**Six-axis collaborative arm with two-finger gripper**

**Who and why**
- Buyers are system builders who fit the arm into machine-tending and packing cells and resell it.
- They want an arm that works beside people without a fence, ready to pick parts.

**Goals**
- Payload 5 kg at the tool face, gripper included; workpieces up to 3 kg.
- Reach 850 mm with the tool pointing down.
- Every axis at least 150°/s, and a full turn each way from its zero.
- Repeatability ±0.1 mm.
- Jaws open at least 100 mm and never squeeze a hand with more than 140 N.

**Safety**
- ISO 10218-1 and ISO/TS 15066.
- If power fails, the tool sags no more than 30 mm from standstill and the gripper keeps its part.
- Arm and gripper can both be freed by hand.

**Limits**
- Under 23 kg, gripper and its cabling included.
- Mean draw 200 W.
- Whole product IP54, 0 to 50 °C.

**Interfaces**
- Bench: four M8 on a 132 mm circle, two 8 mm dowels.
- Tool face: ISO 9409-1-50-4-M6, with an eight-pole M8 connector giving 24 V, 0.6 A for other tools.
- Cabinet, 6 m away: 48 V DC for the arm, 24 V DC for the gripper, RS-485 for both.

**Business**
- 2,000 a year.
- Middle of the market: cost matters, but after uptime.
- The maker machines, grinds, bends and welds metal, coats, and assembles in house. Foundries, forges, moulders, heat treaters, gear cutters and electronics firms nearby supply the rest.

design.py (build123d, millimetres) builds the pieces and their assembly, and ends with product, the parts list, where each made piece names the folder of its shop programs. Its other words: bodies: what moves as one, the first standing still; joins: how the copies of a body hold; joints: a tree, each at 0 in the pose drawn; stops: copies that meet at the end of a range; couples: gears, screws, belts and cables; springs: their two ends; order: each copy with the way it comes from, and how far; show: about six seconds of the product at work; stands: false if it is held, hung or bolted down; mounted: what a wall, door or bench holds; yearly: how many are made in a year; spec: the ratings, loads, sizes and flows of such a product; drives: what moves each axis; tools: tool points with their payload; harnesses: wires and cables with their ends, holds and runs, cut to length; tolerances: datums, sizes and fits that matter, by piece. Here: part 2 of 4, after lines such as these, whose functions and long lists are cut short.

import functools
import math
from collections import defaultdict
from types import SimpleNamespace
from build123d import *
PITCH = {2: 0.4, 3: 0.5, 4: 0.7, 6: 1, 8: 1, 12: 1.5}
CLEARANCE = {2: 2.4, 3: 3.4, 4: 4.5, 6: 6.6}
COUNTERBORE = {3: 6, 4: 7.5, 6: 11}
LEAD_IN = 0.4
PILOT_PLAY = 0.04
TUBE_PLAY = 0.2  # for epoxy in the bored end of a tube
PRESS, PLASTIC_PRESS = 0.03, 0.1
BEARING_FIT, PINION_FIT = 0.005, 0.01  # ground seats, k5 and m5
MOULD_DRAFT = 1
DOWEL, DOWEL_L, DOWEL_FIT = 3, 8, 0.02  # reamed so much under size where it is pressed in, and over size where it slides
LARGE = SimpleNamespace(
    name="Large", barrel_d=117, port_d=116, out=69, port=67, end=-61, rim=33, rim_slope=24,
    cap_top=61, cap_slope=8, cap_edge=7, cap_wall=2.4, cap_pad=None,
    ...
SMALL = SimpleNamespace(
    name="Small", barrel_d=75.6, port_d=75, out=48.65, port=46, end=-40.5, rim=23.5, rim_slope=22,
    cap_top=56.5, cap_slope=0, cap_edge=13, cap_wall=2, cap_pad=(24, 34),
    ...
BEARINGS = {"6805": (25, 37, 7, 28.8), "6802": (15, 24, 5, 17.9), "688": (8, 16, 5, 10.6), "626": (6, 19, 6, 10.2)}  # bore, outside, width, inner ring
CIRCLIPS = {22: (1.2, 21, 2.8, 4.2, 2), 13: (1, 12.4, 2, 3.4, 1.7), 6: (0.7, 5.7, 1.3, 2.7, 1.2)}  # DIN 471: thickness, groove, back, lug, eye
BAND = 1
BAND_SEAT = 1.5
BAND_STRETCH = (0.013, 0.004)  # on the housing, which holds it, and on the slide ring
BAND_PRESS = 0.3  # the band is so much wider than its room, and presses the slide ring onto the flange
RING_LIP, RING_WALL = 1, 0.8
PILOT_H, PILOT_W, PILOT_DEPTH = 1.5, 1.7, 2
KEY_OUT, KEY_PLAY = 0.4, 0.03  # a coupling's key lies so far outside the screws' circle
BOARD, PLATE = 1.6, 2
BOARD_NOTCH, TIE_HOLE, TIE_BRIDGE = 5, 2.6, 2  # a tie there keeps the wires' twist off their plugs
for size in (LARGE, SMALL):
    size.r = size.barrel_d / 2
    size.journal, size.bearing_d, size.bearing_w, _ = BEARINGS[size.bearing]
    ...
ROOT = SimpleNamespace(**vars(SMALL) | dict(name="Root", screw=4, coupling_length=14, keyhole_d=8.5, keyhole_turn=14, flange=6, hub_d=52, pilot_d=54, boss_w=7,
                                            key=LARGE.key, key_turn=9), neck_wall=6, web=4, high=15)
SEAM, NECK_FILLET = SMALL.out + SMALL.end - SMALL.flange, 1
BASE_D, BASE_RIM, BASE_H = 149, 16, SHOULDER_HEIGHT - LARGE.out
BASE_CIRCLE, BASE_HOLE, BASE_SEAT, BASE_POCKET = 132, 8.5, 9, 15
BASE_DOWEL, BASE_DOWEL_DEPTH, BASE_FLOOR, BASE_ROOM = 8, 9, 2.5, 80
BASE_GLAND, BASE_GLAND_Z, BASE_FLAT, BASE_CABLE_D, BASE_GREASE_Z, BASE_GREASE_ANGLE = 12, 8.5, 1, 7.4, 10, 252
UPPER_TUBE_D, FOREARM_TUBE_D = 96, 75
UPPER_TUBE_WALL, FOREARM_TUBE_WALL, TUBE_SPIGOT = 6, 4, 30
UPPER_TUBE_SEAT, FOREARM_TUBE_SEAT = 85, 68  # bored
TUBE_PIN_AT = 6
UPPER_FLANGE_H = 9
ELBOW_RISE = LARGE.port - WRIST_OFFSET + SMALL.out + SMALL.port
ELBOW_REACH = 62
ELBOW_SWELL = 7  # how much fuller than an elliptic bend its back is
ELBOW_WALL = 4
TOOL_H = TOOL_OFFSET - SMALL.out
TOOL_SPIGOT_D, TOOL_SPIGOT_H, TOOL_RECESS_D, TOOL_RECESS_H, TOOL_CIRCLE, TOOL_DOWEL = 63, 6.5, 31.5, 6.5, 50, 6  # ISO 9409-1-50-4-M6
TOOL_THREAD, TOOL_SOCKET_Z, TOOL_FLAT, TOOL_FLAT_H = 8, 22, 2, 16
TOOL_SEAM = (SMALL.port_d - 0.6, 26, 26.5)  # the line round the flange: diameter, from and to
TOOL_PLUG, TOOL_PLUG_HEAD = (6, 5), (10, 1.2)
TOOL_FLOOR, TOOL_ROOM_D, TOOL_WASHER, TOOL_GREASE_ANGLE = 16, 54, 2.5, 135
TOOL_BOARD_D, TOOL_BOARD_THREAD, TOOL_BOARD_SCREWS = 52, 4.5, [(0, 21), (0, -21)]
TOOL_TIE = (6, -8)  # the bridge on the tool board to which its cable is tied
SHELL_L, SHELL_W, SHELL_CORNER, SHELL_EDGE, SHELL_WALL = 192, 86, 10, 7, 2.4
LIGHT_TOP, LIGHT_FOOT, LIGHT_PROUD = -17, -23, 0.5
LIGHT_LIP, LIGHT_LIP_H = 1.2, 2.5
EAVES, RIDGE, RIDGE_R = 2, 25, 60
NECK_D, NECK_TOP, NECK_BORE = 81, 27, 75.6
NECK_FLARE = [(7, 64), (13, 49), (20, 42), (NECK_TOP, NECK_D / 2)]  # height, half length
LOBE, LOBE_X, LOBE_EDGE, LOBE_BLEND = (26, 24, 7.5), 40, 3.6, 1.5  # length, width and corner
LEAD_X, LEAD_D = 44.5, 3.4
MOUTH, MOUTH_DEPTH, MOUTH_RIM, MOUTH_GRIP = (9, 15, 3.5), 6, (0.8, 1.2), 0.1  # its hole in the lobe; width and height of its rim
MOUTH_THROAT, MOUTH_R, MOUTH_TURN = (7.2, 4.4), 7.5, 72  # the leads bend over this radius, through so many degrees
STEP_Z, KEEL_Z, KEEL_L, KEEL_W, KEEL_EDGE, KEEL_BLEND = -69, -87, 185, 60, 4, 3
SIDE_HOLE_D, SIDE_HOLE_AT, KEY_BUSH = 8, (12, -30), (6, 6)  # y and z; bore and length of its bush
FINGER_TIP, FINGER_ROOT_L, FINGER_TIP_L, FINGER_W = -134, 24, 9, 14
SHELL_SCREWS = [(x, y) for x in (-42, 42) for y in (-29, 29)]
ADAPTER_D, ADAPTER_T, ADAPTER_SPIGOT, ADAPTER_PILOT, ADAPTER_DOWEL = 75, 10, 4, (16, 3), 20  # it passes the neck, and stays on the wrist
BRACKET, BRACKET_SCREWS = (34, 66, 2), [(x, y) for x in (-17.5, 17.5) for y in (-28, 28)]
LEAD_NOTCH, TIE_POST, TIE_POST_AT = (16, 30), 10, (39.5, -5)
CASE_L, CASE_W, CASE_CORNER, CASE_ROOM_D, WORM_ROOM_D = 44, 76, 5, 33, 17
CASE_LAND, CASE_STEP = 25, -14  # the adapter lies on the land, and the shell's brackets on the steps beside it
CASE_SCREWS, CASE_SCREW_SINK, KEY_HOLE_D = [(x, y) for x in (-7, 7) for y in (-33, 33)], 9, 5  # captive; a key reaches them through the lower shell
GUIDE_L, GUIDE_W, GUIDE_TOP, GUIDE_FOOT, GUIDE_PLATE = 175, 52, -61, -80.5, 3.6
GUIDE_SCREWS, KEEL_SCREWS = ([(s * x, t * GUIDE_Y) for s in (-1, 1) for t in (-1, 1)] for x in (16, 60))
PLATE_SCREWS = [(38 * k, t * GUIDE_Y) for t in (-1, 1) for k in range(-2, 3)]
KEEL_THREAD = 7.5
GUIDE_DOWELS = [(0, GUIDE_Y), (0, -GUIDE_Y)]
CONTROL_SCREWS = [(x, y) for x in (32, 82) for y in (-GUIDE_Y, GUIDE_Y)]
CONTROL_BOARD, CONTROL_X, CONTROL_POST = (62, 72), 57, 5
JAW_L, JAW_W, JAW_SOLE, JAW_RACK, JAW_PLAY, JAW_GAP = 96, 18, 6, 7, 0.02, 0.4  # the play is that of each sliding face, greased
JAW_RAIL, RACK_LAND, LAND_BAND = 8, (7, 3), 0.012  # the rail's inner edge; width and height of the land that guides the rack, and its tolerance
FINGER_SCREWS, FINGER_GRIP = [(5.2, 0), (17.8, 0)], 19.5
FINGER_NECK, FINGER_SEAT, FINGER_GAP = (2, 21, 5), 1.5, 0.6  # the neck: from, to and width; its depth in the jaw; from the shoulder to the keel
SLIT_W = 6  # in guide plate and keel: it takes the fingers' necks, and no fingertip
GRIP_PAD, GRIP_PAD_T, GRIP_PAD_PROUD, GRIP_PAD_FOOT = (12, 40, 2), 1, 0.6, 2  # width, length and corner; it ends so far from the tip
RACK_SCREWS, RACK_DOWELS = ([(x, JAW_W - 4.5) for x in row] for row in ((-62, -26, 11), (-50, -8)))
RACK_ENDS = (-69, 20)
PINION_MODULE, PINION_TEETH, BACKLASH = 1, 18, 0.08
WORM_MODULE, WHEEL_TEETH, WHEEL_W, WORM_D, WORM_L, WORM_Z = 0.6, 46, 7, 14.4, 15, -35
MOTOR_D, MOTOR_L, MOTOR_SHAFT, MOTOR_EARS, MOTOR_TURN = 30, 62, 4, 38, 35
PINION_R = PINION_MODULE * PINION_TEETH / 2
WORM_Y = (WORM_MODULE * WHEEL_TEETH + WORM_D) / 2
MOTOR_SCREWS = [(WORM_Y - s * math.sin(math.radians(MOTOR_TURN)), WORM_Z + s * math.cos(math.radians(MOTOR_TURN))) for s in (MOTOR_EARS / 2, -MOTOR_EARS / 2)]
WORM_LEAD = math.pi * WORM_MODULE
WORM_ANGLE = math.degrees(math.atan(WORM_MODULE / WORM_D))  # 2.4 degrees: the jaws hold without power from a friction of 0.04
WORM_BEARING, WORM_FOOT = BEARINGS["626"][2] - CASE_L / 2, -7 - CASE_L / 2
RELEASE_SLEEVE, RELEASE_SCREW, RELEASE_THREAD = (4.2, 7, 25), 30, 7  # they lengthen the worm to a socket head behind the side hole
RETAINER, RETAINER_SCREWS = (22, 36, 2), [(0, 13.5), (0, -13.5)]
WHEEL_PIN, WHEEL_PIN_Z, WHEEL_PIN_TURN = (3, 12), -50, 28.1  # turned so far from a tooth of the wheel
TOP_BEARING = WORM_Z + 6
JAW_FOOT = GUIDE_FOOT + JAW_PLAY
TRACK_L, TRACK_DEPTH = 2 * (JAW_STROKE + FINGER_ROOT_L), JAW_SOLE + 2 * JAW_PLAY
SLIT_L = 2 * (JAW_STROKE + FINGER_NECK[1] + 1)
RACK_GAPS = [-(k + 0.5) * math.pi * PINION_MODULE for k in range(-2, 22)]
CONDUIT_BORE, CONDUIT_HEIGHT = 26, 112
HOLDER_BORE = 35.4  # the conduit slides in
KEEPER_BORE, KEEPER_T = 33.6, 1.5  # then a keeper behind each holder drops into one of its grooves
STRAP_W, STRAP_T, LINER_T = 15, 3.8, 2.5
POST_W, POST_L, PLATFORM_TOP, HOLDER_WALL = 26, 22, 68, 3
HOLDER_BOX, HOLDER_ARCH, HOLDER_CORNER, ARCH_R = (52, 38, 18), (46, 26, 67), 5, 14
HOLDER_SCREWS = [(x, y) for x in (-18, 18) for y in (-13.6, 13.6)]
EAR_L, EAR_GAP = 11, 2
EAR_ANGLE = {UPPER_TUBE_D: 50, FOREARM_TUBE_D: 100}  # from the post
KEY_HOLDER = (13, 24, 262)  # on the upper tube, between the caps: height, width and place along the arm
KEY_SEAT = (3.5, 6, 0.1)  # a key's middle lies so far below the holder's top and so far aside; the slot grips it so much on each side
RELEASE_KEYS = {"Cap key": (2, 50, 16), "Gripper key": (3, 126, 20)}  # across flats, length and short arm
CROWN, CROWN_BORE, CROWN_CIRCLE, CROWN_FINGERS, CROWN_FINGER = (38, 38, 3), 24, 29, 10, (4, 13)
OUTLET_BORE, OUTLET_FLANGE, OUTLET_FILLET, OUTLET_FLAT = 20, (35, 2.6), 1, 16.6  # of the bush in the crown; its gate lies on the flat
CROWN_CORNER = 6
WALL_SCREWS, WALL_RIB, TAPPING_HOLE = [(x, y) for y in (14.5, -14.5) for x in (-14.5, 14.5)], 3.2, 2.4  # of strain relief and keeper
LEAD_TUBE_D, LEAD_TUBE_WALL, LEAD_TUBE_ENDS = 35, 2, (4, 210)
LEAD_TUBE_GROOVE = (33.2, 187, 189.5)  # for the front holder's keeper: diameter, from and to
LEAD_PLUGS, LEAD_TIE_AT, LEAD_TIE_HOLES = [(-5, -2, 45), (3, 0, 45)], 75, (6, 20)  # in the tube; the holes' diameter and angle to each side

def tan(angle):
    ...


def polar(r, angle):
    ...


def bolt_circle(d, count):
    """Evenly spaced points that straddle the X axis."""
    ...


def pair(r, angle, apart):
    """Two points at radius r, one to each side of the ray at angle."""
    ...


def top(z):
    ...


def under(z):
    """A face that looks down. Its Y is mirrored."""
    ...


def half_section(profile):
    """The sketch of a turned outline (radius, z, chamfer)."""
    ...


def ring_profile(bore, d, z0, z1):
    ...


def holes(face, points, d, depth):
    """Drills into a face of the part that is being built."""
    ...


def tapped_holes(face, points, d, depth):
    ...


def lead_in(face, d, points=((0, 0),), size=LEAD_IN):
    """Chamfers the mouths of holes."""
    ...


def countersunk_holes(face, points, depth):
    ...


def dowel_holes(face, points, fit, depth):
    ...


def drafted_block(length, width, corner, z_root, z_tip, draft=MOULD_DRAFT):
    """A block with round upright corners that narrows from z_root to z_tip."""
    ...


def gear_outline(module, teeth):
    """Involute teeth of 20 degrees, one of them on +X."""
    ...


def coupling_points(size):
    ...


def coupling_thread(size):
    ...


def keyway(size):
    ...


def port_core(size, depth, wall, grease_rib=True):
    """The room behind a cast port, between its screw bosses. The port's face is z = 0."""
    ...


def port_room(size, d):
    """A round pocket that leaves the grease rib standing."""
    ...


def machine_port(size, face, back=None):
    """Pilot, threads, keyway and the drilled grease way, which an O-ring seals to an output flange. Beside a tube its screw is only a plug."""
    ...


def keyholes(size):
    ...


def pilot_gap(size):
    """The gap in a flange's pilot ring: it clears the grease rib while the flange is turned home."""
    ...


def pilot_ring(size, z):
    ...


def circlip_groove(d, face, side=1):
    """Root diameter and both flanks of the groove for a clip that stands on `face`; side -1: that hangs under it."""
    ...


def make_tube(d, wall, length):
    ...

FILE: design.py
def slide_ring_profile(size):
    foot, r = size.flange - size.out, size.r - BAND
    return [(r - RING_WALL, foot), (size.port_d / 2, foot), (size.port_d / 2, foot + RING_LIP), (r, foot + RING_LIP), (r, size.end - 0.3), (r - RING_WALL, size.end - 0.3)]


def make_slide_ring(size):
    """It is scarfed with a knife to go on when the coupling is tight. The band shuts the scarf, which has no width"""
    with BuildPart() as ring:
        revolve(half_section(slide_ring_profile(size)), Axis.Z)
    return ring.part


def band_profile(size):
    """Drawn as moulded; stretched on its seat it stands up to 0.7 higher"""
    seat, ring = ((size.r - BAND) * (1 - stretch) for stretch in BAND_STRETCH)
    foot, head = size.flange - size.out + RING_LIP - BAND_PRESS, size.end + BAND_SEAT
    return [(ring, foot), (size.r, foot), (size.r, head), (seat, head), (seat, size.end), (ring, size.end)]


def make_band(size):
    with BuildPart() as band:
        revolve(half_section(band_profile(size)), Axis.Z)
    return band.part


# ---- Structure
BASE_PROFILE = [(0, 0), (BASE_D / 2, 0, 0.5), (BASE_D / 2, BASE_RIM, 1), (LARGE.port_d / 2, BASE_RIM), (LARGE.port_d / 2, BASE_H, 0.3), (0, BASE_H)]
BASE_PORT = Plane(Pos(0, 0, BASE_H) * Rot(0, 0, BASE_GREASE_ANGLE))
BASE_INLET = Plane((BASE_FLAT - BASE_D / 2, 0, BASE_GLAND_Z), x_dir=(0, 1, 0), z_dir=(-1, 0, 0))
BASE_GREASE_BACK = BASE_H - BASE_GREASE_Z
BASE_DOWELS = [(0, BASE_CIRCLE / 2), (0, -BASE_CIRCLE / 2)]


def base_pockets():
    with BuildSketch() as pockets:
        with PolarLocations(BASE_CIRCLE / 2 + 10, 4, 45):
            SlotCenterToCenter(20, BASE_POCKET)
    return pockets.sketch


def make_base_plate():
    with BuildPart() as base:
        revolve(half_section(BASE_PROFILE), Axis.Z)
        extrude(top(BASE_SEAT) * base_pockets(), BASE_RIM - BASE_SEAT, mode=Mode.SUBTRACT)
        holes(top(BASE_SEAT), bolt_circle(BASE_CIRCLE, 4), BASE_HOLE, BASE_SEAT)
        holes(under(0), BASE_DOWELS, BASE_DOWEL, BASE_DOWEL_DEPTH)
        holes(under(0), BASE_DOWELS, BASE_DOWEL - 0.2, BASE_DOWEL_DEPTH + 1)
        extrude(BASE_PORT * port_room(LARGE, BASE_ROOM), BASE_FLOOR - BASE_H, mode=Mode.SUBTRACT)
        machine_port(LARGE, BASE_PORT, BASE_GREASE_BACK)
        split(bisect_by=BASE_INLET, keep=Keep.BOTTOM)
        holes(BASE_INLET, [(0, 0)], BASE_GLAND - PITCH[BASE_GLAND], (BASE_D - BASE_ROOM) / 2 + 2)
        holes(BASE_INLET, [(0, 0)], BASE_GLAND, 10)
    return base.part


def pin_face(d, z):
    """Where the pin goes in that locks a tube to its end piece."""
    return Plane((-d / 2, 0, z), x_dir=(0, 1, 0), z_dir=(-1, 0, 0))


def link_tube_profile(d, wall, seat, length):
    r, deep = d / 2, TUBE_SPIGOT + 1
    return [(seat / 2, 0, 0.5), (r, 0), (r, length), (seat / 2, length, 0.5), (seat / 2, length - deep), (r - wall, length - deep - 1), (r - wall, deep + 1), (seat / 2, deep)]


def make_link_tube(d, wall, seat, length):
    with BuildPart() as tube:
        revolve(half_section(link_tube_profile(d, wall, seat, length)), Axis.Z)
        for z in (TUBE_PIN_AT, length - TUBE_PIN_AT):
            holes(pin_face(d, z), [(0, 0)], DOWEL - DOWEL_FIT, wall)
    return tube.part


def upper_flange_profile():
    spigot = (UPPER_TUBE_SEAT - TUBE_PLAY) / 2
    return [(spigot - 5, 0, 1), *pilot_ring(LARGE, 0), (LARGE.port_d / 2, 0, 0.3), (LARGE.port_d / 2, LARGE.flange + 0.5), (UPPER_TUBE_D / 2 + 0.5, UPPER_FLANGE_H),
            (spigot, UPPER_FLANGE_H), (spigot, UPPER_FLANGE_H + TUBE_SPIGOT, 1), (spigot - 5, UPPER_FLANGE_H + TUBE_SPIGOT, 1)]


def make_upper_flange():
    with BuildPart() as flange:
        revolve(half_section(upper_flange_profile()), Axis.Z)
        extrude(pilot_gap(LARGE), -PILOT_H, mode=Mode.SUBTRACT)
        holes(top(UPPER_FLANGE_H), coupling_points(LARGE), CLEARANCE[4], UPPER_FLANGE_H)
        holes(top(UPPER_FLANGE_H), coupling_points(LARGE), COUNTERBORE[4], UPPER_FLANGE_H - LARGE.flange)
        extrude(keyway(LARGE), LARGE.key[0] / 2 + 0.3, mode=Mode.SUBTRACT)
        holes(pin_face(UPPER_TUBE_SEAT, UPPER_FLANGE_H + TUBE_PIN_AT), [(0, 0)], DOWEL - DOWEL_FIT, DOWEL_L)
    return flange.part


ELBOW_LARGE_FACE = Plane((0, 0, 0), x_dir=(-1, 0, 0), z_dir=(0, 0, 1))
ELBOW_SMALL_FACE = Plane((ELBOW_REACH, 0, -ELBOW_RISE), x_dir=(0, 0, -1), z_dir=(1, 0, 0))


def elbow_body(inset=0):
    """Circles that fan round the inside of the bend, from the large face to the small one."""
    with BuildPart() as body:
        for angle in range(0, 91, 15):
            c, s = polar(1, angle)
            swell = Vector(-c, 0, -s) * ELBOW_SWELL * (2 * c * s) ** 2
            back = Vector(ELBOW_REACH - (ELBOW_REACH + LARGE.port_d / 2) * c, 0, -(ELBOW_RISE + SMALL.port_d / 2) * s) + swell
            throat = Vector(ELBOW_REACH - (ELBOW_REACH - LARGE.port_d / 2) * c, 0, -(ELBOW_RISE - SMALL.port_d / 2) * s)
            with BuildSketch(Plane((back + throat) / 2, x_dir=throat - back, z_dir=(throat - back).cross(Vector(0, 1, 0)))):
                Circle((throat - back).length / 2 - inset)
        loft()
    return body.part


def elbow_rooms():
    """What the cores of the large and the small end take out."""
    rooms = []
    for face, core in ((ELBOW_LARGE_FACE, port_core(LARGE, 90, ELBOW_WALL + 0.1)), (ELBOW_SMALL_FACE, port_core(ROOT, 34, ELBOW_WALL + 0.1, grease_rib=False))):
        with BuildPart() as room:
            add(face * core)
            add(elbow_body(ELBOW_WALL), mode=Mode.INTERSECT)
        rooms.append(room.part)
    return rooms


def make_elbow_bend():
    with BuildPart() as elbow:
        add(elbow_body())
        for room in elbow_rooms():
            add(room, mode=Mode.SUBTRACT)
        machine_port(LARGE, ELBOW_LARGE_FACE)
        holes(ELBOW_SMALL_FACE, [(0, 0)], ROOT.pilot_d, PILOT_DEPTH)
        tapped_holes(ELBOW_SMALL_FACE, coupling_points(ROOT), ROOT.screw, coupling_thread(ROOT))
        extrude(ELBOW_SMALL_FACE * keyway(ROOT), -ROOT.key[0] / 2, mode=Mode.SUBTRACT)
    return elbow.part


def forearm_end_profile(end):
    spigot, collar = (FOREARM_TUBE_SEAT - TUBE_PLAY) / 2, end.flange + SEAM
    r, neck, tip = FOREARM_TUBE_D / 2, end.hub_d / 2, end.high + TUBE_SPIGOT
    return [(neck - end.neck_wall, 0, 1), *pilot_ring(end, 0), (r, 0, 0.3), (r, end.flange), (neck, end.flange), (neck, collar), (end.r - BAND, collar),
            (end.r - BAND, collar + BAND_SEAT), (r, collar + BAND_SEAT), (r, end.high), (spigot, end.high), (spigot, tip, 1),
            (spigot - 3, tip, 0.5), (spigot - 3, end.high + end.web), (neck - end.neck_wall, end.high + end.web, 1)]


def make_forearm_end(end):
    with BuildPart() as piece:
        revolve(half_section(forearm_end_profile(end)), Axis.Z)
        fillet([e for e in piece.edges().filter_by(GeomType.CIRCLE) if abs(2 * e.radius - end.hub_d) < 1e-3], NECK_FILLET)
        extrude(keyholes(end), end.flange, mode=Mode.SUBTRACT)
        extrude(keyway(end), end.flange, mode=Mode.SUBTRACT)
        extrude(pilot_gap(end), -PILOT_H, mode=Mode.SUBTRACT)
        holes(pin_face(FOREARM_TUBE_SEAT, end.high + TUBE_PIN_AT), [(0, 0)], DOWEL - DOWEL_FIT, 4)
    return piece.part


TOOL_PROFILE = [(0, TOOL_RECESS_H), (TOOL_RECESS_D / 2, TOOL_RECESS_H), (TOOL_RECESS_D / 2, 0, 0.5), (TOOL_SPIGOT_D / 2, 0, 0.5), (TOOL_SPIGOT_D / 2, TOOL_SPIGOT_H),
                (SMALL.port_d / 2, TOOL_SPIGOT_H, 2.5), (SMALL.port_d / 2, TOOL_H, 0.3), (0, TOOL_H)]
TOOL_PORT = Plane(Pos(0, 0, TOOL_H) * Rot(0, 0, TOOL_GREASE_ANGLE))
TOOL_SOCKET = Plane((TOOL_FLAT - SMALL.port_d / 2, 0, TOOL_SOCKET_Z), x_dir=(0, 1, 0), z_dir=(-1, 0, 0))


def make_tool_flange():
    with BuildPart() as flange:
        revolve(half_section(TOOL_PROFILE), Axis.Z)
        revolve(half_section(ring_profile(TOOL_SEAM[0], SMALL.barrel_d, *TOOL_SEAM[1:])), Axis.Z, mode=Mode.SUBTRACT)
        holes(under(0), [(0, 0)], TOOL_PLUG[0], TOOL_FLOOR)
        tapped_holes(under(0), bolt_circle(TOOL_CIRCLE, 4), 6, TOOL_THREAD)
        holes(under(0), [(-TOOL_CIRCLE / 2, 0)], TOOL_DOWEL, 6.5)
        holes(under(0), [(-TOOL_CIRCLE / 2, 0)], TOOL_DOWEL - 0.2, 7.5)
        extrude(TOOL_PORT * port_room(SMALL, TOOL_ROOM_D), TOOL_FLOOR - TOOL_H, mode=Mode.SUBTRACT)
        tapped_holes(top(TOOL_FLOOR), TOOL_BOARD_SCREWS, 3, TOOL_BOARD_THREAD)
        machine_port(SMALL, TOOL_PORT)
        with BuildSketch(TOOL_SOCKET):
            Rectangle(40, TOOL_FLAT_H)
        extrude(amount=TOOL_FLAT + 1, mode=Mode.SUBTRACT)
        holes(TOOL_SOCKET, [(0, 0)], 8, 10)
    return flange.part


# ---- Gripper
def lead_lobe(inset=0):
    length, width, corner = LOBE
    with BuildPart() as lobe:
        with Locations((LOBE_X, 0)):
            add(drafted_block(length - 2 * inset, width - 2 * inset, corner - inset, 0, NECK_TOP - inset))
        fillet(lobe.edges().group_by(Axis.Z)[-1], LOBE_EDGE - inset)
    return lobe.part


def upper_shell_body(inset=0):
    """The roof with its neck and the lobe for the leads; with inset, the room under them."""
    foot = LIGHT_TOP - bool(inset)
    with BuildPart() as body:
        with BuildSketch(Plane.XZ) as gable:
            drop = 2 * (RIDGE - EAVES)
            Polygon((-SHELL_L, -60), (SHELL_L, -60), (SHELL_L, RIDGE - drop - inset), (0, RIDGE - inset), (-SHELL_L, RIDGE - drop - inset), align=None)
            fillet(gable.vertices().sort_by(Axis.Y)[-1], RIDGE_R - inset)
        extrude(amount=SHELL_W, both=True)
        add(drafted_block(SHELL_L - 2 * inset, SHELL_W - 2 * inset, SHELL_CORNER - inset, foot, NECK_TOP), mode=Mode.INTERSECT)
        fillet([e for e in body.edges() if e.bounding_box().min.Z > foot + 1], SHELL_EDGE - inset)
        add(lead_lobe(inset))
        if not inset:
            fillet(body.edges(Select.NEW), LOBE_BLEND)
        for z, half in NECK_FLARE:
            with BuildSketch(top(z - inset)):
                Ellipse(half + 0.2 - inset, NECK_D / 2 + (NECK_TOP - z) * tan(MOULD_DRAFT) - inset)
        loft()
        if not inset:
            fillet([e for e in body.edges(Select.NEW) if e.center().X > LOBE_X - LOBE_EDGE and abs(e.center().Y) < LOBE[1] / 2 + LOBE_BLEND], LOBE_BLEND)
    return body.part


def upper_shell_outside():
    with BuildPart() as outside:
        add(upper_shell_body())
        holes(top(NECK_TOP), [(0, 0)], NECK_BORE, SHELL_WALL)
        with BuildSketch(top(NECK_TOP)), Locations((LEAD_X, 0)):
            RectangleRounded(*MOUTH)
        extrude(amount=-SHELL_WALL, mode=Mode.SUBTRACT)
        with Locations((0, SHELL_W / 2)):  # a notch at the back for the tool connector
            add(drafted_block(15, 20, 1, NECK_TOP + 1, TOOL_SOCKET_Z - 7, 3), mode=Mode.SUBTRACT)
    return outside.part


def upper_shell_inside():
    with BuildPart() as inside:
        add(upper_shell_body(SHELL_WALL))
        with Locations(*[(x, y, CASE_STEP + BRACKET[2]) for x, y in SHELL_SCREWS]):
            Cone(3, 3.3, 28, align=(Align.CENTER, Align.CENTER, Align.MIN), mode=Mode.SUBTRACT)
            Cone(1.2, 1.08, 13, align=(Align.CENTER, Align.CENTER, Align.MIN))
    return inside.part


def make_upper_shell():
    with BuildPart() as shell:
        add(upper_shell_outside())
        add(upper_shell_inside(), mode=Mode.SUBTRACT)
    return shell.part


def lead_mouth_outside():
    (length, width, corner), (rim, high) = MOUTH, MOUTH_RIM
    with BuildPart() as outside:
        add(drafted_block(length + 2 * rim, width + 2 * rim, corner + rim, high, 0))
        add(drafted_block(length + 2 * MOUTH_GRIP, width + 2 * MOUTH_GRIP, corner + MOUTH_GRIP, 0, -MOUTH_DEPTH, MOULD_DRAFT / 2))
    return outside.part


def lead_mouth_inside():
    """It flares along Y, the way that the leads are drawn when they wind round the wrist."""
    (length, width), high = MOUTH_THROAT, MOUTH_DEPTH + MOUTH_RIM[1]
    with BuildPart() as inside:
        for turn in range(0, MOUTH_TURN + 1, MOUTH_TURN // 4):
            near, up = polar(MOUTH_R, turn)
            flare = MOUTH_R - near
            with BuildSketch(top(high * up / polar(MOUTH_R, MOUTH_TURN)[1] - MOUTH_DEPTH)):
                RectangleRounded(length + flare / 10 + up / 50, width + 2 * flare + up / 25, LEAD_D / 2 + flare / 4)
        loft()
    return inside.part


def make_lead_mouth():  # a rubber bell mouth in the lobe, so that the leads aren't kinked over its edge
    with BuildPart() as mouth:
        add(lead_mouth_outside())
        add(lead_mouth_inside(), mode=Mode.SUBTRACT)
    return mouth.part


def lower_shell_body(inset=0):
    """The tub with the keel that covers the jaws' guide; with inset, the room in them."""
    rim = LIGHT_FOOT + bool(inset)
    with BuildPart() as body:
        add(drafted_block(SHELL_L - 2 * inset, SHELL_W - 2 * inset, SHELL_CORNER - inset, rim, STEP_Z + inset))
        fillet(body.edges().group_by(Axis.Z)[0], SHELL_EDGE - inset)
        add(drafted_block(KEEL_L - 2 * inset, KEEL_W + 2 - 2 * inset, SHELL_EDGE + 1 - inset, rim, KEEL_Z + inset))
        fillet(body.edges(Select.NEW).filter_by(lambda e: e.center().Z < STEP_Z + SHELL_EDGE), KEEL_BLEND + inset)
        fillet(body.edges().group_by(Axis.Z)[0], KEEL_EDGE - inset)
    return body.part


def lower_shell_outside():
    with BuildPart() as outside:
        add(lower_shell_body())
        add(drafted_block(SLIT_L, SLIT_W, 2, KEEL_Z, KEEL_Z + SHELL_WALL), mode=Mode.SUBTRACT)
        holes(under(STEP_Z - KEEL_BLEND), CASE_SCREWS, KEY_HOLE_D, KEEL_BLEND + SHELL_WALL + 0.2)
        holes(under(KEEL_Z), KEEL_SCREWS, CLEARANCE[3], GUIDE_FOOT - GUIDE_PLATE - KEEL_Z)
        with Locations(*[(x, y, KEEL_Z) for x, y in KEEL_SCREWS]):
            Cone(3.4, 1.5, 1.9, align=(Align.CENTER, Align.CENTER, Align.MIN), mode=Mode.SUBTRACT)
    return outside.part


def lower_shell_inside():
    with BuildPart() as inside:
        add(lower_shell_body(SHELL_WALL))
        with Locations(*[(x, y, GUIDE_FOOT - GUIDE_PLATE) for x, y in KEEL_SCREWS]):
            Cone(3.5, 3.3, 3, align=(Align.CENTER, Align.CENTER, Align.MAX), mode=Mode.SUBTRACT)
    return inside.part


def make_lower_shell():
    with BuildPart() as shell:
        add(lower_shell_outside())
        add(lower_shell_inside(), mode=Mode.SUBTRACT)
        holes(Plane.YZ.offset(5 - SHELL_L / 2), [SIDE_HOLE_AT], SIDE_HOLE_D, 6)  # a ball-ended key, held at 16 degrees, turns the worm through it to free a part
    return shell.part


def light_band_rooms():
    """The room inside the band, above and below its middle."""
    inset, middle = SHELL_WALL + 0.15 + LIGHT_LIP, (LIGHT_TOP + LIGHT_FOOT) / 2
    return [drafted_block(SHELL_L - 2 * inset, SHELL_W - 2 * inset, SHELL_CORNER - inset, z, middle) for z in (LIGHT_TOP + LIGHT_LIP_H, LIGHT_FOOT - LIGHT_LIP_H)]


def make_light_band():
    """A translucent ring between the shells, lit from the control board; its lips line the shells up."""
    inset, middle = SHELL_WALL + 0.15, (LIGHT_TOP + LIGHT_FOOT) / 2
    with BuildPart() as band:
        for edge, lip in ((LIGHT_TOP, LIGHT_LIP_H), (LIGHT_FOOT, -LIGHT_LIP_H)):
            add(drafted_block(SHELL_L + 2 * LIGHT_PROUD, SHELL_W + 2 * LIGHT_PROUD, SHELL_CORNER + LIGHT_PROUD, middle, edge))
            add(drafted_block(SHELL_L - 2 * inset, SHELL_W - 2 * inset, SHELL_CORNER - inset, edge, edge + lip))
        add(light_band_rooms(), mode=Mode.SUBTRACT)
    return band.part


def adapter_profile():
    spigot, pilot, foot = (TOOL_RECESS_D - PILOT_PLAY) / 2, (ADAPTER_PILOT[0] - PILOT_PLAY) / 2, -ADAPTER_T - ADAPTER_PILOT[1]
    return [(0, foot), (pilot, foot, LEAD_IN), (pilot, -ADAPTER_T), (ADAPTER_D / 2, -ADAPTER_T, 0.5), (ADAPTER_D / 2, 0, 0.5), (spigot, 0),
            (spigot, ADAPTER_SPIGOT, LEAD_IN), (0, ADAPTER_SPIGOT)]


def make_adapter():  # mates with ISO 9409-1-50-4-M6; the closed gripper is screwed to it from below
    with BuildPart() as adapter:
        revolve(half_section(adapter_profile()), Axis.Z)
        holes(top(0), bolt_circle(TOOL_CIRCLE, 4), CLEARANCE[6], ADAPTER_T)
        holes(under(-ADAPTER_T), bolt_circle(TOOL_CIRCLE, 4), COUNTERBORE[6], 6.4)
        holes(top(0), [(0, TOOL_CIRCLE / 2)], TOOL_DOWEL - DOWEL_FIT, ADAPTER_T)
        holes(top(0), CASE_SCREWS, 4, ADAPTER_T)
    return adapter.part


def make_shell_bracket():  # carries the upper shell on the gear case
    with BuildPart() as bracket:
        with BuildSketch():
            with Locations(((CASE_LAND + 1 + BRACKET[0]) / 2, 0)):
                RectangleRounded(*BRACKET[:2], 3)
            with Locations((TIE_POST_AT[0] + 3 + LEAD_NOTCH[0] / 2, 0)):  # the leads pass here
                RectangleRounded(*LEAD_NOTCH, 5, mode=Mode.SUBTRACT)
        extrude(amount=BRACKET[2])
        holes(top(BRACKET[2]), BRACKET_SCREWS[2:] + SHELL_SCREWS[2:], CLEARANCE[3], BRACKET[2])
        holes(top(BRACKET[2]), [TIE_POST_AT], 3, BRACKET[2])
    return bracket.part


def case_dowel_slot():
    """The adapter's pilot centres the case, and its dowel in this slot clocks it."""
    with BuildSketch() as slot:
        with Locations((0, TOOL_CIRCLE / 2)):
            SlotCenterToCenter(1, TOOL_DOWEL + KEY_PLAY, rotation=90)
    return slot.sketch


RETAINER_FACE = Plane((-CASE_L / 2, WORM_Y, WORM_Z), x_dir=(0, 1, 0), z_dir=(-1, 0, 0))


def make_gear_case():
    motor_face = Plane.YZ.offset(CASE_L / 2)
    with BuildPart() as case:
        with BuildSketch(top(GUIDE_TOP)):
            RectangleRounded(CASE_L, CASE_W, CASE_CORNER)
        extrude(amount=CASE_STEP - GUIDE_TOP)
        with BuildSketch(top(CASE_STEP)):
            Rectangle(CASE_LAND, CASE_W)
        extrude(amount=-ADAPTER_T - CASE_STEP)
        holes(top(-ADAPTER_T), [(0, 0)], ADAPTER_PILOT[0], ADAPTER_PILOT[1] + 0.5)
        lead_in(top(-ADAPTER_T), ADAPTER_PILOT[0])
        extrude(top(-ADAPTER_T) * case_dowel_slot(), -TOOL_DOWEL, mode=Mode.SUBTRACT)
        tapped_holes(top(CASE_STEP), BRACKET_SCREWS, 3, 6)
        holes(under(GUIDE_TOP), [(0, 0)], CASE_ROOM_D, TOP_BEARING - GUIDE_TOP)
        holes(under(TOP_BEARING), [(0, 0)], BEARINGS["688"][1], BEARINGS["688"][2] + 0.5)
        lead_in(under(TOP_BEARING), BEARINGS["688"][1])
        holes(under(GUIDE_TOP), CASE_SCREWS, CLEARANCE[4], -GUIDE_TOP)
        holes(under(GUIDE_TOP), CASE_SCREWS, COUNTERBORE[4], CASE_SCREW_SINK)
        tapped_holes(under(GUIDE_TOP), GUIDE_SCREWS, 3, 6)
        dowel_holes(under(GUIDE_TOP), GUIDE_DOWELS, DOWEL_FIT, 5)
        holes(motor_face, [(WORM_Y, WORM_Z)], WORM_ROOM_D, CASE_L)
        holes(RETAINER_FACE, [(0, 0)], *BEARINGS["626"][1:3])
        lead_in(RETAINER_FACE, BEARINGS["626"][1])
        tapped_holes(RETAINER_FACE, RETAINER_SCREWS, 3, 7)
        tapped_holes(motor_face, MOTOR_SCREWS, 3, 6)
        holes(Plane.ZX.offset(CASE_W / 2), [(WORM_Z, WORM_SET_SCREW)], CLEARANCE[4], CASE_W / 2 - WORM_Y)  # to reach the worm's set screw
    return case.part


def make_bearing_retainer():  # shuts the worm's bearing in, which takes the thrust both ways
    with BuildPart() as retainer:
        with BuildSketch():
            RectangleRounded(*RETAINER[:2], 6)
            Circle(BEARINGS["626"][1] / 2 - 1.5, mode=Mode.SUBTRACT)
        extrude(amount=RETAINER[2])
        holes(top(RETAINER[2]), RETAINER_SCREWS, CLEARANCE[3], RETAINER[2])
    return retainer.part


# The channels that clear the racks' teeth, and those that guide their lands: inner edge and depth
JAW_TRACKS = [(PINION_R - PINION_MODULE - JAW_GAP, JAW_SOLE + JAW_RACK + JAW_GAP), (JAW_W - RACK_LAND[0] - JAW_PLAY, JAW_SOLE + JAW_RACK + RACK_LAND[1] + 2 * JAW_PLAY)]


def jaw_tracks(inner):
    with BuildSketch() as tracks:
        with GridLocations(0, JAW_W + JAW_PLAY + inner, 1, 2):
            RectangleRounded(TRACK_L, JAW_W + JAW_PLAY - inner, 3.2)
    return tracks.sketch


def make_guide_body():  # a jaw bears upward on the rib between the channels and, by its rack's land, on the roof of one
    high = GUIDE_TOP - GUIDE_FOOT
    with BuildPart() as guide:
        with BuildSketch(top(GUIDE_FOOT)):
            RectangleRounded(GUIDE_L, GUIDE_W, 4)
        extrude(amount=high)
        with BuildSketch(top(GUIDE_FOOT)):
            RectangleRounded(TRACK_L, 2 * (JAW_W + JAW_PLAY), 3.2)
        extrude(amount=TRACK_DEPTH, mode=Mode.SUBTRACT)
        for inner, depth in JAW_TRACKS:
            extrude(top(GUIDE_FOOT) * jaw_tracks(inner), depth, mode=Mode.SUBTRACT)
        holes(under(GUIDE_FOOT), [(0, 0)], 2 * PINION_R + 4, JAW_TRACKS[0][1])
        holes(top(GUIDE_TOP), [(0, 0)], BEARINGS["688"][1], BEARINGS["688"][2])
        lead_in(top(GUIDE_TOP), BEARINGS["688"][1])
        holes(top(GUIDE_TOP), [(0, 0)], 13, high)
        holes(top(GUIDE_TOP), GUIDE_SCREWS, CLEARANCE[3], high)
        holes(under(GUIDE_FOOT), GUIDE_SCREWS, COUNTERBORE[3], 4.5)
        dowel_holes(top(GUIDE_TOP), GUIDE_DOWELS, -DOWEL_FIT, 4)
        tapped_holes(top(GUIDE_TOP), CONTROL_SCREWS, 3, 6)
        tapped_holes(under(GUIDE_FOOT), PLATE_SCREWS + KEEL_SCREWS, 3, KEEL_THREAD)
    return guide.part


def guide_plate_outline():
    with BuildSketch() as outline:
        RectangleRounded(GUIDE_L, GUIDE_W, 4)
        SlotOverall(SLIT_L, SLIT_W, mode=Mode.SUBTRACT)
    return outline.sketch


def make_guide_plate():  # hard and ground flat; it carries each jaw on both sides of its slit
    with BuildPart() as plate:
        extrude(guide_plate_outline(), GUIDE_PLATE)
        holes(under(0), KEEL_SCREWS, CLEARANCE[3], GUIDE_PLATE)
        countersunk_holes(under(0), PLATE_SCREWS, GUIDE_PLATE)
    return plate.part


def jaw_outline():
    """A rail under the rack, and a pad as wide as the finger, which passes the other jaw's rail."""
    tail, back, edge = FINGER_ROOT_L - JAW_L, JAW_W - JAW_GAP, JAW_GAP - JAW_RAIL
    with BuildSketch() as outline:
        Polygon((tail, JAW_RAIL), (JAW_GAP, JAW_RAIL), (JAW_GAP, edge), (FINGER_ROOT_L, edge), (FINGER_ROOT_L, back), (tail, back), align=None)
        fillet(outline.vertices(), 3.2)
    return outline.sketch


def finger_neck(play=0):
    front, back, width = FINGER_NECK
    with BuildSketch() as neck:
        with Locations(((front + back) / 2, 0)):
            SlotOverall(back - front + play, width + play)
    return neck.sketch

def make_jaw():  # the ground slide that carries the rack on two dowels and the finger in a seat; the gripping face is x = 0
    with BuildPart() as jaw:
        extrude(jaw_outline(), JAW_SOLE)
        holes(top(JAW_SOLE), RACK_SCREWS, CLEARANCE[3], JAW_SOLE)
        holes(top(3.2), RACK_SCREWS, COUNTERBORE[3], 3.2)
        holes(top(JAW_SOLE), FINGER_SCREWS, 3, JAW_SOLE)
        holes(top(JAW_SOLE), RACK_DOWELS, DOWEL - DOWEL_FIT, JAW_SOLE)
        extrude(finger_neck(KEY_PLAY), FINGER_SEAT, mode=Mode.SUBTRACT)
    return jaw.part


def make_rack():
    tips, roots = PINION_R - PINION_MODULE, PINION_R + 1.25 * PINION_MODULE
    half = lambda y: math.pi * PINION_MODULE / 4 + BACKLASH / 2 + (PINION_R - y) * tan(20)
    with BuildPart() as rack:
        with BuildSketch():
            with Locations((RACK_ENDS[0], tips)):
                Rectangle(RACK_ENDS[1] - RACK_ENDS[0], JAW_W - tips, align=Align.MIN)
            with Locations(*[(x, 0) for x in RACK_GAPS]):
                Polygon((-half(tips), tips), (half(tips), tips), (half(roots), roots), (-half(roots), roots), align=None, mode=Mode.SUBTRACT)
        extrude(amount=JAW_RACK)
        with Locations((RACK_ENDS[0], JAW_W, JAW_RACK)):
            Box(RACK_ENDS[1] - RACK_ENDS[0], *RACK_LAND, align=(Align.MIN, Align.MAX, Align.MIN))
        tapped_holes(under(0), [(x, -y) for x, y in RACK_SCREWS], 3, 6.3)
        dowel_holes(under(0), [(x, -y) for x, y in RACK_DOWELS], DOWEL_FIT, 5)
    return rack.part


FINGER_SHOULDER = KEEL_Z - FINGER_GAP - JAW_FOOT
GRIP_FACE = Plane((0, 0, FINGER_TIP - JAW_FOOT + GRIP_PAD_FOOT + GRIP_PAD[1] / 2), x_dir=(0, 1, 0), z_dir=(1, 0, 0))


def finger_outline():
    face, tip = GRIP_PAD_PROUD, FINGER_TIP - JAW_FOOT
    with BuildSketch() as outline:
        Polygon((face, FINGER_SHOULDER), (face, tip), (FINGER_TIP_L, tip), (FINGER_ROOT_L, FINGER_SHOULDER - 1.5), (FINGER_ROOT_L, FINGER_SHOULDER), align=None)
        fillet(outline.vertices().group_by(Axis.Y)[0], 1.5)
    return outline.sketch


def make_grip_pad():
    with BuildPart() as pad:
        with BuildSketch():
            RectangleRounded(*GRIP_PAD)
        extrude(amount=GRIP_PAD_T)
    return pad.part


def make_finger():
    """Its shoulder leads the neck, and covers the slit's end before the neck gets there. It comes off from below."""
    with BuildPart() as finger:
        extrude(Plane.XZ * finger_outline(), FINGER_W / 2, both=True)
        extrude(top(FINGER_SHOULDER) * finger_neck(), FINGER_SEAT - FINGER_SHOULDER)
        add(GRIP_FACE * make_grip_pad(), mode=Mode.SUBTRACT)
        holes(top(FINGER_SEAT), FINGER_SCREWS, CLEARANCE[3], FINGER_SEAT + FINGER_GRIP)
        holes(top(-FINGER_GRIP), FINGER_SCREWS, COUNTERBORE[3], JAW_FOOT - FINGER_TIP)
    return finger.part


PINION_FOOT, PINION_TOP = JAW_FOOT + JAW_SOLE + 0.5, GUIDE_TOP - BEARINGS["688"][2] - 1.6
PINION_SEAT = (BEARINGS["688"][0] + PINION_FIT, GUIDE_TOP - BEARINGS["688"][2], TOP_BEARING + BEARINGS["688"][2])  # ground: diameter, from and to


def pinion_profile(stock=0):
    d, shoulder, head = PINION_SEAT
    return [(0, PINION_FOOT), (PINION_R + PINION_MODULE, PINION_FOOT), (PINION_R + PINION_MODULE, PINION_TOP), (5, PINION_TOP), (5, shoulder),
            (d / 2 + stock, shoulder), (d / 2 + stock, head, LEAD_IN + stock), (0, head)]


def make_pinion_shaft():
    with BuildPart() as shaft:
        extrude(top(PINION_FOOT) * gear_outline(PINION_MODULE, PINION_TEETH), PINION_TOP - PINION_FOOT)
        revolve(half_section([(0, PINION_TOP)] + pinion_profile()[3:]), Axis.Z)
        holes(Plane.YZ.offset(5), [(0, WHEEL_PIN_Z)], WHEEL_PIN[0] - 0.02, 10)
    return shaft.part


WHEEL_BORE, WHEEL_R = (BEARINGS["688"][0] + 0.03) / 2, WORM_MODULE * (WHEEL_TEETH / 2 + 1)
WHEEL_PROFILE = [(WHEEL_BORE, GUIDE_TOP - WORM_Z, 0.3), (5.2, GUIDE_TOP - WORM_Z), (7, GUIDE_TOP - WORM_Z + 1.8), (7, -WHEEL_W / 2),
                 (WHEEL_R, -WHEEL_W / 2), (WHEEL_R, WHEEL_W / 2), (WHEEL_BORE, WHEEL_W / 2)]
WHEEL_PIN_FACE = Plane((*polar(7, WHEEL_PIN_TURN), WHEEL_PIN_Z - WORM_Z), z_dir=polar(1, WHEEL_PIN_TURN))


def make_worm_wheel():  # run in at test: the hard worm beds 0.02 deep into its flanks, to bands 2 wide
    twist = math.degrees(WHEEL_W * tan(WORM_ANGLE) / (WORM_MODULE * WHEEL_TEETH))
    with BuildPart() as wheel:
        loft([Pos(0, 0, side * WHEEL_W / 2) * Rot(0, 0, side * twist) * gear_outline(WORM_MODULE, WHEEL_TEETH) for side in (-1, 1)], ruled=True)
        revolve(half_section(WHEEL_PROFILE[:4] + [(WHEEL_BORE, -WHEEL_W / 2)]), Axis.Z)
        holes(top(WHEEL_W / 2), [(0, 0)], 2 * WHEEL_BORE, WHEEL_W)
        holes(WHEEL_PIN_FACE.offset(1), [(0, 0)], WHEEL_PIN[0] + 0.02, 16)
    return wheel.part


WORM_TIP, WORM_ROOT, WORM_END, WORM_SET_SCREW = WORM_D / 2 + WORM_MODULE, WORM_D / 2 - 1.25 * WORM_MODULE, CASE_L / 2 - 2.5, 15
WORM_SHANK, WORM_BORE = 5, 10  # the shank's radius, and the depth of its bore
WORM_SEAT = (BEARINGS["626"][0] + BEARING_FIT, WORM_FOOT, WORM_BEARING)  # ground: diameter, from and to
WORM_GROOVE = circlip_groove(BEARINGS["626"][0], -CASE_L / 2, -1)


def worm_profile(stock=0):
    seat = WORM_SEAT[0] / 2 + stock
    return [(0, WORM_FOOT), (seat, WORM_FOOT, LEAD_IN + stock), (seat, WORM_BEARING), (4, WORM_BEARING), (4, -WORM_L / 2), (WORM_TIP, -WORM_L / 2),
            (WORM_TIP, WORM_L / 2), (WORM_SHANK, WORM_L / 2), (WORM_SHANK, WORM_END, LEAD_IN), (0, WORM_END)]


def make_worm():  # the backlash comes off the wheel's teeth
    half = lambda r: WORM_LEAD / 4 + (r - WORM_D / 2) * tan(20)
    with BuildPart() as groove:
        with BuildLine():
            Helix(WORM_LEAD, WORM_LEAD, WORM_D / 2)
        sweep(half_section([(r, side * half(r)) for r, side in ((WORM_ROOT, -1), (WORM_TIP + 0.2, -1), (WORM_TIP + 0.2, 1), (WORM_ROOT, 1))]), is_frenet=True)
    with BuildPart() as worm:
        revolve(Rot(0, 0, 90) * half_section(worm_profile()), Axis.Z)
        revolve(half_section(ring_profile(WORM_GROOVE[0], WORM_D, *WORM_GROOVE[1:])), Axis.Z, mode=Mode.SUBTRACT)
        for turn in range(-5, 5):
            add(Pos(0, 0, turn * WORM_LEAD) * groove.part, mode=Mode.SUBTRACT)
        holes(top(WORM_END), [(0, 0)], MOTOR_SHAFT, WORM_BORE)
        holes(top(WORM_END), [(0, 0)], MOTOR_SHAFT - 0.2, WORM_BORE + 1)
        holes(Plane.YZ.offset(WORM_SHANK), [(0, WORM_SET_SCREW)], 3, 2 * WORM_SHANK)
        tapped_holes(under(WORM_FOOT), [(0, 0)], 4, RELEASE_THREAD)
    return worm.part


def make_tool_board():
    with BuildPart() as board:
        with BuildSketch():
            Circle(TOOL_BOARD_D / 2)
            with PolarLocations(TOOL_BOARD_D / 2, 1, TOOL_GREASE_ANGLE):  # clears the grease rib
                RectangleRounded(30, 16, 2, mode=Mode.SUBTRACT)
        extrude(amount=BOARD)
        holes(top(BOARD), TOOL_BOARD_SCREWS, 3.2, BOARD)
        holes(Plane((*TOOL_TIE, BOARD)), pair(0, 90, TIE_BRIDGE + TIE_HOLE), TIE_HOLE, BOARD)
    return board.part


def make_gripper_board():
    with BuildPart() as board:
        with BuildSketch():
            RectangleRounded(*CONTROL_BOARD, 5)
        extrude(amount=BOARD)
        holes(top(BOARD), [(x - CONTROL_X, y) for x, y in CONTROL_SCREWS], 3.2, BOARD)
    return board.part


# ---- Conduit holders
def strap_ears(tube_d):
    """The middle of the slit, with Z along the clamp screw."""
    return Plane(Rot(0, 0, -EAR_ANGLE[tube_d]) * Pos(0, tube_d / 2 + LINER_T + STRAP_T + EAR_L / 2, 0) * Rot(0, 90, 0))


def strap_moulding(tube_d):
    """A slit collar round Z, with a post and a platform toward +Y; drafted both ways from z = 0."""
    r, lean = tube_d / 2 + LINER_T, STRAP_W / 2 * tan(MOULD_DRAFT)
    with BuildPart() as strap:
        with Locations((0, PLATFORM_TOP - HOLDER_WALL / 2)):
            add(drafted_block(HOLDER_BOX[0], HOLDER_WALL, 0.8, 0, HOLDER_BOX[1] / 2, 0.5))
        with Locations(*[(side * (POST_W - HOLDER_WALL) / 2, (PLATFORM_TOP + r - 5) / 2) for side in (-1, 1)]):
            add(drafted_block(HOLDER_WALL, PLATFORM_TOP - r + 2, 0.5, 0, POST_L / 2))
        with Locations((0, (PLATFORM_TOP + r - 5) / 2)):
            Box(POST_W - HOLDER_WALL, PLATFORM_TOP - r + 2, HOLDER_WALL / 2, align=(Align.CENTER, Align.CENTER, Align.MIN))
        revolve(half_section([(0, 0), (r + STRAP_T, 0), (r + STRAP_T - lean, STRAP_W / 2), (0, STRAP_W / 2)]), Axis.Z)
        for side in (-1, 1):
            with Locations(Rot(0, 0, -EAR_ANGLE[tube_d]) * Pos(side * (EAR_GAP + STRAP_T) / 2, r + (STRAP_T + EAR_L) / 2)):
                add(drafted_block(STRAP_T, STRAP_T + EAR_L, 1, 0, STRAP_W / 2, 0.5))
        with Locations(Rot(0, 0, -EAR_ANGLE[tube_d]) * Pos(0, r + EAR_L / 2)):
            add(drafted_block(EAR_GAP + 0.4, 3 * EAR_L, 0.5, STRAP_W / 2, 0), mode=Mode.SUBTRACT)
        revolve(half_section([(0, 0), (r, 0), (r + 2 * lean, STRAP_W), (0, STRAP_W)]), Axis.Z, mode=Mode.SUBTRACT)
        mirror(about=Plane.XY)
    return strap.part


def make_strap(tube_d):
    with BuildPart() as strap:
        add(strap_moulding(tube_d))
        holes(Plane.XZ.offset(HOLDER_WALL - PLATFORM_TOP), HOLDER_SCREWS, CLEARANCE[3], HOLDER_WALL)
        holes(strap_ears(tube_d).offset(6), [(0, 0)], CLEARANCE[4], 12)
    return strap.part


def make_liner(tube_d):
    """Rubber between strap and tube, drawn a little into both."""
    with BuildPart() as liner:
        revolve(half_section(ring_profile(tube_d - 0.2, tube_d + 2 * LINER_T + 0.4, -STRAP_W / 2, STRAP_W / 2)), Axis.Z)
    return liner.part


def make_key_holder():
    """A rubber ring on the upper tube, whose open slots grip the keys that free arm and gripper."""
    r, (high, width, _), (sunk, aside, grip) = UPPER_TUBE_D / 2, KEY_HOLDER, KEY_SEAT
    with BuildPart() as holder:
        with BuildSketch():
            Circle(r + LINER_T)
            with Locations((-r, 0)):
                Rectangle(2 * high, width)
            Circle(r - 0.1, mode=Mode.SUBTRACT)
            for side, key in zip((1, -1), RELEASE_KEYS.values()):
                with Locations((-r - high, side * aside)):
                    Rectangle(2 * (sunk + 2), key[0] - 2 * grip, mode=Mode.SUBTRACT)
        extrude(amount=STRAP_W / 2, both=True)
    return holder.part


def holder_body(inset=0):
    """The box with the arch on it; with inset, the room in them. The conduit runs along Y."""
    foot = -bool(inset)
    with BuildPart() as body:
        with BuildSketch(top(foot)):
            Rectangle(HOLDER_ARCH[0] - 2 * inset, HOLDER_ARCH[1] - 2 * inset)
        extrude(amount=HOLDER_ARCH[2] - inset - foot, taper=MOULD_DRAFT)
        fillet(body.edges().group_by(Axis.Z)[-1].filter_by(Axis.Y), ARCH_R - inset)
        fillet([e for e in body.edges() if e.center().Z > 1], HOLDER_WALL + 1 - inset)
        add(drafted_block(HOLDER_BOX[0] - 2 * inset, HOLDER_BOX[1] - 2 * inset, HOLDER_CORNER - inset, foot, HOLDER_BOX[2] - inset))
    return body.part


HOLDER_FOOT = Pos(0, PLATFORM_TOP, 0) * Rot(-90, 0, 0)


def holder_wall(side):
    """The front (1) or rear (-1) wall of a holder, round the conduit; its Y points up."""
    high = CONDUIT_HEIGHT - PLATFORM_TOP
    return Plane((0, side * (high * tan(MOULD_DRAFT) - HOLDER_ARCH[1] / 2), high), x_dir=(side, 0, 0), z_dir=(0, -side, tan(MOULD_DRAFT)))


def holder_inside():
    """Ribs behind the walls take the screws of strain relief and keeper."""
    with BuildPart() as inside:
        add(holder_body(HOLDER_WALL))
        with Locations(*HOLDER_SCREWS):
            Cone(3, 3.25, HOLDER_BOX[2] - 2, align=(Align.CENTER, Align.CENTER, Align.MIN), mode=Mode.SUBTRACT)
            Cone(1.2, 1.08, 12, align=(Align.CENTER, Align.CENTER, Align.MIN))
        wall, (x, y) = holder_wall(-1).origin, WALL_SCREWS[1]
        foot = wall.Z - y - WALL_RIB
        with Locations(top(foot)), GridLocations(2 * x, 2 * (wall.Y - HOLDER_WALL), 2, 2):
            Cone(WALL_RIB - 0.6, WALL_RIB, HOLDER_ARCH[2] - foot, align=(Align.CENTER, Align.CENTER, Align.MIN), mode=Mode.SUBTRACT)
    return inside.part


def conduit_way(length=HOLDER_ARCH[1]):
    """The bore through a holder, with a lead-in at its rear."""
    r, wall = HOLDER_BORE / 2, holder_wall(-1).origin
    with BuildPart() as way:
        revolve(half_section([(0, -HOLDER_ARCH[1] / 2 - 2), (r, -HOLDER_ARCH[1] / 2 - 2), (r, wall.Y - 1.2), (r + 0.9, wall.Y + 0.6), (r + 0.9, length), (0, length)]), Axis.Z)
    return Pos(0, 0, wall.Z) * Rot(-90, 0, 0) * way.part


def make_conduit_holder():
    with BuildPart() as holder:
        add(holder_body())
        add(holder_inside(), mode=Mode.SUBTRACT)
        add(conduit_way(), mode=Mode.SUBTRACT)
        holes(holder_wall(1), WALL_SCREWS, TAPPING_HOLE, 10)
        holes(holder_wall(-1), WALL_SCREWS[:2], TAPPING_HOLE, 10)
    return holder.part


def make_conduit_keeper():
    with BuildPart() as keeper:
        with BuildSketch():
            RectangleRounded(*CROWN[:2], CROWN_CORNER)
            Circle(KEEPER_BORE / 2, mode=Mode.SUBTRACT)
            split(bisect_by=Plane.ZX)
        extrude(amount=KEEPER_T)
        holes(top(KEEPER_T), WALL_SCREWS[:2], 3.2, KEEPER_T)
    return keeper.part


def crown_bore():
    r, mouth = CROWN_BORE / 2, OUTLET_FILLET + PLASTIC_PRESS
    with BuildPart() as bore:
        revolve(half_section([(0, 0), (r + mouth, 0), (r, mouth), (r, CROWN[2]), (0, CROWN[2])]), Axis.Z)
    return bore.part


def make_strain_relief():
    """A crown of fingers round the leads' outlet. The flange of its bush centres it in the holder, and four screws hold it."""
    d, length = CROWN_FINGER
    with BuildPart() as crown:
        add(drafted_block(*CROWN[:2], CROWN_CORNER, 0, CROWN[2]))
        add(crown_bore(), mode=Mode.SUBTRACT)
        holes(top(CROWN[2]), WALL_SCREWS, CLEARANCE[3], CROWN[2])
        with Locations(top(CROWN[2])), PolarLocations(CROWN_CIRCLE / 2, CROWN_FINGERS):
            Cone(d / 2, d / 2 - 0.25, length, align=(Align.CENTER, Align.CENTER, Align.MIN))
    return crown.part


def make_outlet_bush():
    """The leads slide in and out through it, and it keeps their turns from between the crown's fingers. Its flange is caught between crown and lead tube."""
    bore, r, (flange, thick), tip = OUTLET_BORE / 2, (CROWN_BORE + PLASTIC_PRESS) / 2, OUTLET_FLANGE, CROWN[2] + CROWN_FINGER[1]
    mouth, nose = bore + tip * tan(MOULD_DRAFT / 2), r - CROWN_FINGER[1] * tan(MOULD_DRAFT)
    with BuildPart() as bush:
        with BuildSketch(Plane.XZ):
            with BuildLine():
                Polyline((bore + thick, -thick), (flange / 2 - LEAD_IN, -thick), (flange / 2, 0), (r + OUTLET_FILLET, 0))
                RadiusArc((r + OUTLET_FILLET, 0), (r, OUTLET_FILLET), OUTLET_FILLET)
                Polyline((r, OUTLET_FILLET), (r, CROWN[2]), (nose, tip))
                ThreePointArc((nose, tip), ((nose + mouth) / 2, tip + (nose - mouth) / 2), (mouth, tip))
                Line((mouth, tip), (bore, 0))
                RadiusArc((bore, 0), (bore + thick, -thick), -thick)
            make_face()
        revolve(axis=Axis.Z)
        split(bisect_by=Plane((0, -OUTLET_FLAT, 0), z_dir=(0, 1, tan(MOULD_DRAFT))))
    return bush.part


LEAD_TUBE_PROFILE = [(*corner, 0.5) for corner in ring_profile(LEAD_TUBE_D - 2 * LEAD_TUBE_WALL, LEAD_TUBE_D, *LEAD_TUBE_ENDS)]
LEAD_TIE_FACES = [Plane(Rot(0, 0, side * LEAD_TIE_HOLES[1]) * Pos(0, -LEAD_TUBE_D / 2, LEAD_TIE_AT) * Rot(90, 0, 0)) for side in (-1, 1)]


def make_lead_tube():
    """It goes on from the conduit, and houses the coiled part of the gripper's leads."""
    root, *flanks = LEAD_TUBE_GROOVE
    with BuildPart() as tube:
        revolve(half_section(LEAD_TUBE_PROFILE), Axis.Z)
        revolve(half_section(ring_profile(root, LEAD_TUBE_D + 1, *flanks)), Axis.Z, mode=Mode.SUBTRACT)
        for face in LEAD_TIE_FACES:
            holes(face, [(0, 0)], LEAD_TIE_HOLES[0], 2 * LEAD_TUBE_WALL)
    return tube.part


# ---- Bought pieces
def make_ring(bore, d, width):
    """Washers, linings, sleeves, code discs and magnet rings; wave washers and the brake's spring as the room that they fill"""
    return make_tube(d, (d - bore) / 2, width)


def make_sleeve_bearing(bore, d, length):
    return make_ring(bore, d + PRESS, length)


def ball_track(r, width):
    """The row of balls is drawn as a bead on the inner ring"""
    return [(r, 0), (r, 0.25 * width), (r + width / 15, 0.4 * width), (r + width / 15, 0.6 * width), (r, 0.75 * width), (r, width)]


def make_inner_ring(bearing):
    bore, _, width, shoulder = BEARINGS[bearing]
    with BuildPart() as ring:
        revolve(half_section([(bore / 2, 0, 0.2), *ball_track(shoulder / 2, width), (bore / 2, width, 0.2)]), Axis.Z)
    return ring.part


def make_outer_ring(bearing):
    _, d, width, shoulder = BEARINGS[bearing]
    with BuildPart() as ring:
        revolve(half_section([(d / 2, 0, 0.3), *ball_track(shoulder / 2 + 0.05, width), (d / 2, width, 0.3)]), Axis.Z)
    return ring.part


def make_circlip(d):
    thick, groove, back, lug, eye = CIRCLIPS[d]
    with BuildPart() as circlip:
        with BuildSketch():
            with Locations((-back / 4, 0)):
                Circle(groove / 2 + 0.75 * back)
            with Locations(*pair((groove + lug) / 2 - 0.4, 0, lug + 0.6)):
                Circle(lug / 2)
                Circle(eye / 2, mode=Mode.SUBTRACT)
            Circle(groove / 2, mode=Mode.SUBTRACT)
            Rectangle(groove + lug, 0.8, align=(Align.MIN, Align.CENTER), mode=Mode.SUBTRACT)
        extrude(amount=thick)
    return circlip.part


def make_disc_spring(size):
    r, (thick, _, high) = size.clutch_seat / 2, size.disc_spring
    with BuildPart() as spring:
        revolve(half_section([(r + 3.7, 0), (r + 4.2, 0), (r + 4.2, thick), (r + 0.7, high), (r + 0.1, high), (r + 0.1, high - thick)]), Axis.Z)
    return spring.part


def make_lip_seal(shaft, d, w):
    r = d / 2 + 0.04
    with BuildPart() as seal:
        revolve(half_section([(r - 0.9, 0), (r, 0, 0.4), (r, w), (shaft / 2 + 0.5, w), (shaft / 2 - 0.1, 1.4), (shaft / 2 + 0.9, 0.6),
                              (shaft / 2 + 1.3, w - 1), (r - 0.9, w - 1)]), Axis.Z)
    return seal.part


def roller_track(size, play=0):
    """The V of the crossed roller bearing, from below."""
    r, middle, half = size.spline_d / 2 + 0.5 + play, size.gear_foot + size.gear_ring * 0.42, size.gear_ring / 6
    return [(r, size.gear_foot), (r, middle - half), (r + half, middle), (r, middle + half)]


def make_flexspline(size):
    """The hat-shaped flexspline with the output bearing's outer ring."""
    r, hat = size.teeth_d / 2, size.gear_top - 2
    with BuildPart() as flexspline:
        revolve(half_section([(size.gear_d / 2, size.gear_top, 0.3), (size.gear_d / 2, size.gear_foot, 0.3), *roller_track(size, 0.04),
                              (size.spline_d / 2 + 0.54, hat - 0.7), (r, hat - 0.7), (r, size.spline_face + 0.5), (r - 0.7, size.spline_face + 0.5),
                              (r - 0.7, hat), (size.spline_d / 2, hat), (size.spline_d / 2, size.gear_top, LEAD_IN)]), Axis.Z)
        holes(top(size.gear_top), bolt_circle(size.gear_circle, size.gear_count), CLEARANCE[size.screw], size.gear_ring)
    return flexspline.part


def make_circular_spline(size):
    """The ring gear with the output bearing's inner ring."""
    r, head = size.teeth_d / 2 + 0.1, size.gear_top - 3.5
    with BuildPart() as spline:
        revolve(half_section([(r, size.spline_face), (size.spline_d / 2 - 0.01, size.spline_face, 0.5), (size.spline_d / 2 - 0.01, size.gear_foot), *roller_track(size),
                              (size.spline_d / 2 + 0.5, head), (r + 1, head), (r + 1, size.gear_foot), (r, size.gear_foot)]), Axis.Z)
        holes(under(size.spline_face), bolt_circle(size.output_circle, size.output_count), size.screw, size.spline - 1)
    return spline.part


def make_wave_generator(size):
    bore, r, foot = (size.cam_seat - PRESS) / 2, size.teeth_d / 2 - 0.8, size.spline_face + 0.5
    with BuildPart() as cam:  # the ellipse and its thin bearing are drawn round
        revolve(half_section([(bore, foot), (r, foot, 0.3), (r, size.gear_foot, 0.3), (bore + 3.5, size.gear_foot), (bore + 3.5, size.gear_foot + 3),
                              (bore, size.gear_foot + 3, 0.1)]), Axis.Z)
    return cam.part


def make_stator(size):
    bore, coil = size.rotor_d / 2 + 0.5, size.stator_d / 2 - 2.5
    with BuildPart() as stator:
        revolve(half_section(ring_profile(2 * bore, size.stator_d - 0.05, 0, size.stack)), Axis.Z)
        with BuildSketch(top(-size.winding)):
            with PolarLocations((bore + 1.5 + coil) / 2, 18):
                RectangleRounded(coil - bore - 1.5, bore / 3, bore / 8)
        extrude(amount=size.stack + 2 * size.winding)
    return stator.part
